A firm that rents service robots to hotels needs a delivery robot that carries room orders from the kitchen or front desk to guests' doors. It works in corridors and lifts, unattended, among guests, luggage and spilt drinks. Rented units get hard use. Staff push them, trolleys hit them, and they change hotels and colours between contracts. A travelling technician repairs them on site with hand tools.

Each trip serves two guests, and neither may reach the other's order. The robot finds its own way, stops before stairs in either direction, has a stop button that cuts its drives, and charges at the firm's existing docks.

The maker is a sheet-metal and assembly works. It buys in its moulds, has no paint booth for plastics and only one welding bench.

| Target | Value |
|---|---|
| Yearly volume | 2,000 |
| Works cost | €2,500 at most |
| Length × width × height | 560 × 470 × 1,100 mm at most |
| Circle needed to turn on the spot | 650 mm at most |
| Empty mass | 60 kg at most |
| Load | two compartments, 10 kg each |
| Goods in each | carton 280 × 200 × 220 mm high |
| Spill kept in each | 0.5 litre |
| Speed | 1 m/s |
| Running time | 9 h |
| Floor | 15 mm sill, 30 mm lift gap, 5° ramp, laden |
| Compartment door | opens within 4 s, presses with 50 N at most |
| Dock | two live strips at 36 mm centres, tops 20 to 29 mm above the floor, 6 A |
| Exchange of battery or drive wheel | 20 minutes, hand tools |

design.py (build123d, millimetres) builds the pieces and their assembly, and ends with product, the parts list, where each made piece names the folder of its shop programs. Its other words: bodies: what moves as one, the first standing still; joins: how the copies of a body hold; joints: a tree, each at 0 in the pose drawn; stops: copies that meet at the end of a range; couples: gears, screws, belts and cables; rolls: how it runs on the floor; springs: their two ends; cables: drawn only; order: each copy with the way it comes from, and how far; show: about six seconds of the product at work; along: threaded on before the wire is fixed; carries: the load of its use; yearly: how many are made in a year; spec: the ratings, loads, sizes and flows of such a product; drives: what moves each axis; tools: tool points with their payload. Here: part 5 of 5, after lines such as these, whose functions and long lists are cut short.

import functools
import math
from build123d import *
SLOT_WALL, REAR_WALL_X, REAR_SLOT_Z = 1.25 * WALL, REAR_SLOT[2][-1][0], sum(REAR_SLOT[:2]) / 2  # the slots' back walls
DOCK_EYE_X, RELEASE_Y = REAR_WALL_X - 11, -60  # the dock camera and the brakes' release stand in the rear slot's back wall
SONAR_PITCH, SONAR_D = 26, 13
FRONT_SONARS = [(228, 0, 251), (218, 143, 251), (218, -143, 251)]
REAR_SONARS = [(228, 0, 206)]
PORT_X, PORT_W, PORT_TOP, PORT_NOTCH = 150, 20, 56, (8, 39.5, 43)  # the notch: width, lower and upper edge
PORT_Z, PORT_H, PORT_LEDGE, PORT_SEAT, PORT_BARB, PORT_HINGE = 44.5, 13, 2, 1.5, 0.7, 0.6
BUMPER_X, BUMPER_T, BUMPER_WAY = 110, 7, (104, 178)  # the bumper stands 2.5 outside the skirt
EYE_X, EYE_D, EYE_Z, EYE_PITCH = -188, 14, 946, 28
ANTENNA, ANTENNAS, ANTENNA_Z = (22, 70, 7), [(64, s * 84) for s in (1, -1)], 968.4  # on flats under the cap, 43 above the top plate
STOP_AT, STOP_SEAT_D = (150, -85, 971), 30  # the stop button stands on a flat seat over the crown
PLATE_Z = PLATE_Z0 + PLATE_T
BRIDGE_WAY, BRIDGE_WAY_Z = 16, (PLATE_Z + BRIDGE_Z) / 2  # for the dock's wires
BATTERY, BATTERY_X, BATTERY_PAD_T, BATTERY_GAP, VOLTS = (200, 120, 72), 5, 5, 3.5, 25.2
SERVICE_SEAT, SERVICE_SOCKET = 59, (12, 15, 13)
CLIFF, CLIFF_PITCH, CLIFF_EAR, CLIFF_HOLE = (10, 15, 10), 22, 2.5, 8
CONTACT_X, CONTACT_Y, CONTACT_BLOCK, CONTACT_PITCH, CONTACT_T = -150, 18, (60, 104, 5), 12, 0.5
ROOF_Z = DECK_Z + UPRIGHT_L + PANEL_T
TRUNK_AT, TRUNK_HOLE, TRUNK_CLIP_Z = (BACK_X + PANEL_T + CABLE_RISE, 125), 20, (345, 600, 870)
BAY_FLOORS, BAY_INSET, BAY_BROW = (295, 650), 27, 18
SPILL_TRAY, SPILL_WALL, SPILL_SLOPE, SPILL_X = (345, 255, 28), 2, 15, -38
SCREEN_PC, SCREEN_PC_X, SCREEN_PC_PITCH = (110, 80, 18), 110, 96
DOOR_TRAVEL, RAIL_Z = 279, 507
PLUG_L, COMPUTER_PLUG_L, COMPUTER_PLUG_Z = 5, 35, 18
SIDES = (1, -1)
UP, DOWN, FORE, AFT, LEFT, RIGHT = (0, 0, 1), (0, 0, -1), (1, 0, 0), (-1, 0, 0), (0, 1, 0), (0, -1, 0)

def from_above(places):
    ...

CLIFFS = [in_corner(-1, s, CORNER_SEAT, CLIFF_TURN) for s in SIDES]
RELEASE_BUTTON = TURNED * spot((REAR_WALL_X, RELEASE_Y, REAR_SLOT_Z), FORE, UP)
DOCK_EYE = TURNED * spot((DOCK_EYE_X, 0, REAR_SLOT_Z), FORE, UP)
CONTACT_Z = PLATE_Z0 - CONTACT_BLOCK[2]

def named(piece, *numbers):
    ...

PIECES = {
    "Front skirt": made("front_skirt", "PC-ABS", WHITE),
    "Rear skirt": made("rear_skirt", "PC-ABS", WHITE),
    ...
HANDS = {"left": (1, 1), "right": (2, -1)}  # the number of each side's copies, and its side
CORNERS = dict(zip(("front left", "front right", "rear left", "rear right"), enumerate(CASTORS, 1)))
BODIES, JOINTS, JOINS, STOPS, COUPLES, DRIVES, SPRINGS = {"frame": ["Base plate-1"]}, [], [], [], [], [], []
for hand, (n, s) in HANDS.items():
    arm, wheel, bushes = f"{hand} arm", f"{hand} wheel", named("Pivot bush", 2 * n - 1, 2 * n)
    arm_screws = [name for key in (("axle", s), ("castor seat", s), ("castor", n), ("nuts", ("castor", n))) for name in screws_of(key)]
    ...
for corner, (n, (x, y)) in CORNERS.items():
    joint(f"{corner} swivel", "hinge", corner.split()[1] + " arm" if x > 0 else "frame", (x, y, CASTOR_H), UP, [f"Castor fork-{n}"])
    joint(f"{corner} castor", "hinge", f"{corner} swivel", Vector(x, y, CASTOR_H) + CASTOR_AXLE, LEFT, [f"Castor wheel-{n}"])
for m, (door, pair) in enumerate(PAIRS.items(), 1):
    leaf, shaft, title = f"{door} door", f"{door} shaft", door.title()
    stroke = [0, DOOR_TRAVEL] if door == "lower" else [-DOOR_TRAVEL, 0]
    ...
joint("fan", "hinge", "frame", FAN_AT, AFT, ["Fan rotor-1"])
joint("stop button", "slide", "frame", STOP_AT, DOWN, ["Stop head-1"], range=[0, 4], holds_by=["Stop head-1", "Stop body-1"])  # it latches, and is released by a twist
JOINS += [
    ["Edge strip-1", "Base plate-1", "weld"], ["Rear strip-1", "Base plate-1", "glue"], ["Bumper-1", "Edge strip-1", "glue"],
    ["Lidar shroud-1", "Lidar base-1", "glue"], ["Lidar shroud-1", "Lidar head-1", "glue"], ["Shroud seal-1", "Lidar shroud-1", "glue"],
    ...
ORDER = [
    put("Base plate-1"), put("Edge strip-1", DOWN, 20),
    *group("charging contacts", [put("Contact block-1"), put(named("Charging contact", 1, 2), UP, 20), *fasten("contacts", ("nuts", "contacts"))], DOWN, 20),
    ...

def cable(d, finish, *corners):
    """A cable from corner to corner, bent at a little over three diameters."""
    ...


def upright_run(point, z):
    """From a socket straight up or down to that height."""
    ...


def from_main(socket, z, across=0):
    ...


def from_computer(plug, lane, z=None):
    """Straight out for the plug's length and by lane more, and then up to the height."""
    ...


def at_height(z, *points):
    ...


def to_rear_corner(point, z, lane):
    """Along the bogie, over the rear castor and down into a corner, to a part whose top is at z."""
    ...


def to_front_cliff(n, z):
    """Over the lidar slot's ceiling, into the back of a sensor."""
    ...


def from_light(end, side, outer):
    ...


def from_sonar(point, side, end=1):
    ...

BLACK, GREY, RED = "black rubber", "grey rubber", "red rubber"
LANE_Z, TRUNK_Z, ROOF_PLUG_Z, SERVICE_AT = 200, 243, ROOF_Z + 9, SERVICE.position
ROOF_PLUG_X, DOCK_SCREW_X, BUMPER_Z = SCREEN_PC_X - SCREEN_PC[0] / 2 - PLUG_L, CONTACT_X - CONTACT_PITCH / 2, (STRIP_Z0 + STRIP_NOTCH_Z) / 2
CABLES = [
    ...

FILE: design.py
    cable(3, BLACK, *from_main("release", 148), (147, 104, 148), *at_height(148, (-112, 104)), *at_height(214, (-112, 104), (-140, 80), (-140, 16)),
          *at_height(REAR_SLOT_Z, (-140, 16), (-140, -RELEASE_Y)), (RELEASE_BUTTON * Pos(0, 0, -26)).position),
    cable(3, BLACK, *from_computer("dock camera", 6, 150), (-160, -100, 190), *at_height(214, (-150, -100), (-150, -16)), (-131, -16, 214), (-131, -100, 214),
          *at_height(REAR_SLOT_Z, (-131, -100), (-150, 0)), (DOCK_EYE * Pos(0, 0, -1.6)).position),
    *[cable(2.5, finish, *from_main("dock", 153, 2 * s), (103 + 2 * s, -89, 153), *at_height(54 - 2 * s, (103 + 2 * s, -89), (-112 + 2 * s, -89)),
            *at_height(BRIDGE_WAY_Z, (-112 + 2 * s, 2 * s), (-143, 2 * s)), *upright_run((DOCK_SCREW_X, s * CONTACT_Y, CONTACT_Z + 10), 58)[::-1]) for s, finish in zip(SIDES, (RED, BLACK))],
    cable(4, BLACK, *from_main("charger", 146), (118, -100, 146), (118, -182, 130), (118, -182, PORT_Z), (PORT_X - 3, -182, PORT_Z)),
    cable(3, GREY, *from_main("service", 170), *[(SERVICE_AT.X - back, SERVICE_AT.Y, z) for back, z in ((22, 170), (22, 120), (0, 95), (0, SERVICE_AT.Z + SERVICE_SOCKET[2]))]),
    *[cable(3, GREY, *from_main(f"front {hand} cliff", 262), *to_front_cliff(n - 1, 262)) for hand, (n, _) in HANDS.items()],
    cable(3, GREY, *from_main("rear left cliff", 208), (49, 97, 208), (30, 97, 140), *to_rear_corner(from_above(CLIFFS)[0], PLATE_Z + CLIFF[2], 140)),
    cable(3, GREY, *from_main("rear right cliff", 144), (68, -97, 144), *to_rear_corner(from_above(CLIFFS)[1], PLATE_Z + CLIFF[2], 144)),
    cable(3, BLACK, *from_main("bumper", 155), (147, 110, 155), (*BUMPER_WAY, 145), *at_height(BUMPER_Z, BUMPER_WAY, (BUMPER_WAY[0], 206), (BUMPER_X, 206))),
    cable(3.5, GREY, *from_main("front lights", 161), *at_height(161, (112, -100), (180, -100), (180, -126), (70, -126), (70, -152), (165, -152)), (180, -147, 135), *from_light(1, -1, True)[::-1]),
    cable(3.5, GREY, *from_light(1, -1, False), (222, -80, 135), (225, -55, 165), (225, 55, 165), (222, 80, 135), *from_light(1, 1, False)[::-1]),
    cable(3.5, GREY, *from_main("rear lights", 166), (55, -104, 166), *at_height(180, (-150, -104), (-150, -130), (-50, -130), (-50, -158), (-180, -158)), (-180, -136, 135), *from_light(-1, -1, True)[::-1]),
    cable(3.5, GREY, *from_light(-1, -1, False), (-224, -75, 122), (-224, 75, 122), *from_light(-1, 1, False)[::-1]),
    cable(3.5, GREY, *from_main("front sonars", FRONT_SONARS[0][2]), *at_height(FRONT_SONARS[0][2], (116, -50), (175, -50), (175, -76), (105, -76), (105, -156)), from_sonar(FRONT_SONARS[2], -1)[0]),
    *[cable(3.5, GREY, *from_sonar(FRONT_SONARS[a], 1), *from_sonar(FRONT_SONARS[b], -1)[::-1]) for a, b in ((2, 0), (0, 1))],
    cable(3.5, GREY, *from_main("rear sonar", LANE_Z), *at_height(LANE_Z, (-10, -40), (-135, -40)), *at_height(REAR_SONARS[0][2], (-135, 95), (-165, 95), (-165, -SONAR_PITCH / 2)),
          from_sonar(REAR_SONARS[0], -1, -1)[0]),
    *[cable(5, finish, *start, (TRUNK_AT[0], TRUNK_AT[1] + s * 3.5, TRUNK_Z), (TRUNK_AT[0], TRUNK_AT[1] + s * 3.5, ROOF_Z + 21),
            (SCREEN_PC_X + x, 75, ROOF_PLUG_Z), (SCREEN_PC_X + x, SCREEN_PC[1] / 2 + PLUG_L, ROOF_PLUG_Z))
      for s, x, finish, start in ((1, 25, GREY, [*from_computer("screen computer", 12, LANE_Z), (0, 117, LANE_Z), (50, 122, TRUNK_Z)]), (-1, 40, BLACK, from_main("screen computer", TRUNK_Z)))],
    cable(4, BLACK, *at_height(ROOF_PLUG_Z, (ROOF_PLUG_X, 0), (-110, 0), (-110, -100)), *upright_run((20, -100, 959.5), ROOF_PLUG_Z)[::-1]),
    cable(3, BLACK, *at_height(ROOF_PLUG_Z, (ROOF_PLUG_X, 20), (-60, 20), (-60, 150), (-155, 150), (-155, 0)), *upright_run((EYE_X, 0, EYE_Z - 1.6), ROOF_PLUG_Z)[::-1]),
    *[cable(2, BLACK, *at_height(ROOF_Z + 5, (x + 6, s * SCREEN_PC[1] / 2), (x + 6, s * 165), (x + 56, s * 165), (x + 56, y)), *at_height(ANTENNA_Z - 5, (x + 56, y), (x + ANTENNA[0] / 2, y)))
      for s, (x, y) in zip(SIDES, ANTENNAS)],
]

product = {
    "name": "Hotel delivery robot",
    "yearly": 2000,
    "pieces": PIECES,
    "bodies": BODIES,
    "joins": JOINS,
    "joints": JOINTS,
    "stops": STOPS,
    "couples": COUPLES,
    "springs": SPRINGS,
    "drives": DRIVES,
    "rolls": {"along": list(FORE), "wheels": [*[[f"{hand} wheel", f"Tyre-{n}"] for hand, (n, _) in HANDS.items()], *[[f"{corner} castor", f"Castor wheel-{n}"] for corner, (n, _) in CORNERS.items()]]},
    "cables": CABLES,
    "order": ORDER,
    "tools": [{"on": f"Bay liner-{n}", "at": [SPILL_X, 0, floor + 60], "payload_kg": 10} for n, floor in enumerate(BAY_FLOORS, 1)],
    "carries": [{"on": [liner], "newtons": 100} for liner in named("Bay liner", 1, 2)],
    "show": [{"move": {"roll": 500}, "seconds": 1.6}, {"light": True, "seconds": 0.4}, {"move": {"upper door": -DOOR_TRAVEL}, "seconds": 1.2}, {"move": {"upper door": 0}, "seconds": 1},
             {"move": {"lower door": DOOR_TRAVEL}, "seconds": 1.2}, {"move": {"lower door": 0}, "seconds": 1}, {"move": {"roll": 0}, "seconds": 1.4}],
    "spec": {"size": [501, 420, STOP_AT[2] + 27], "grams": 50000, "volts": VOLTS, "watts": 380, "run_hours": 9},
}
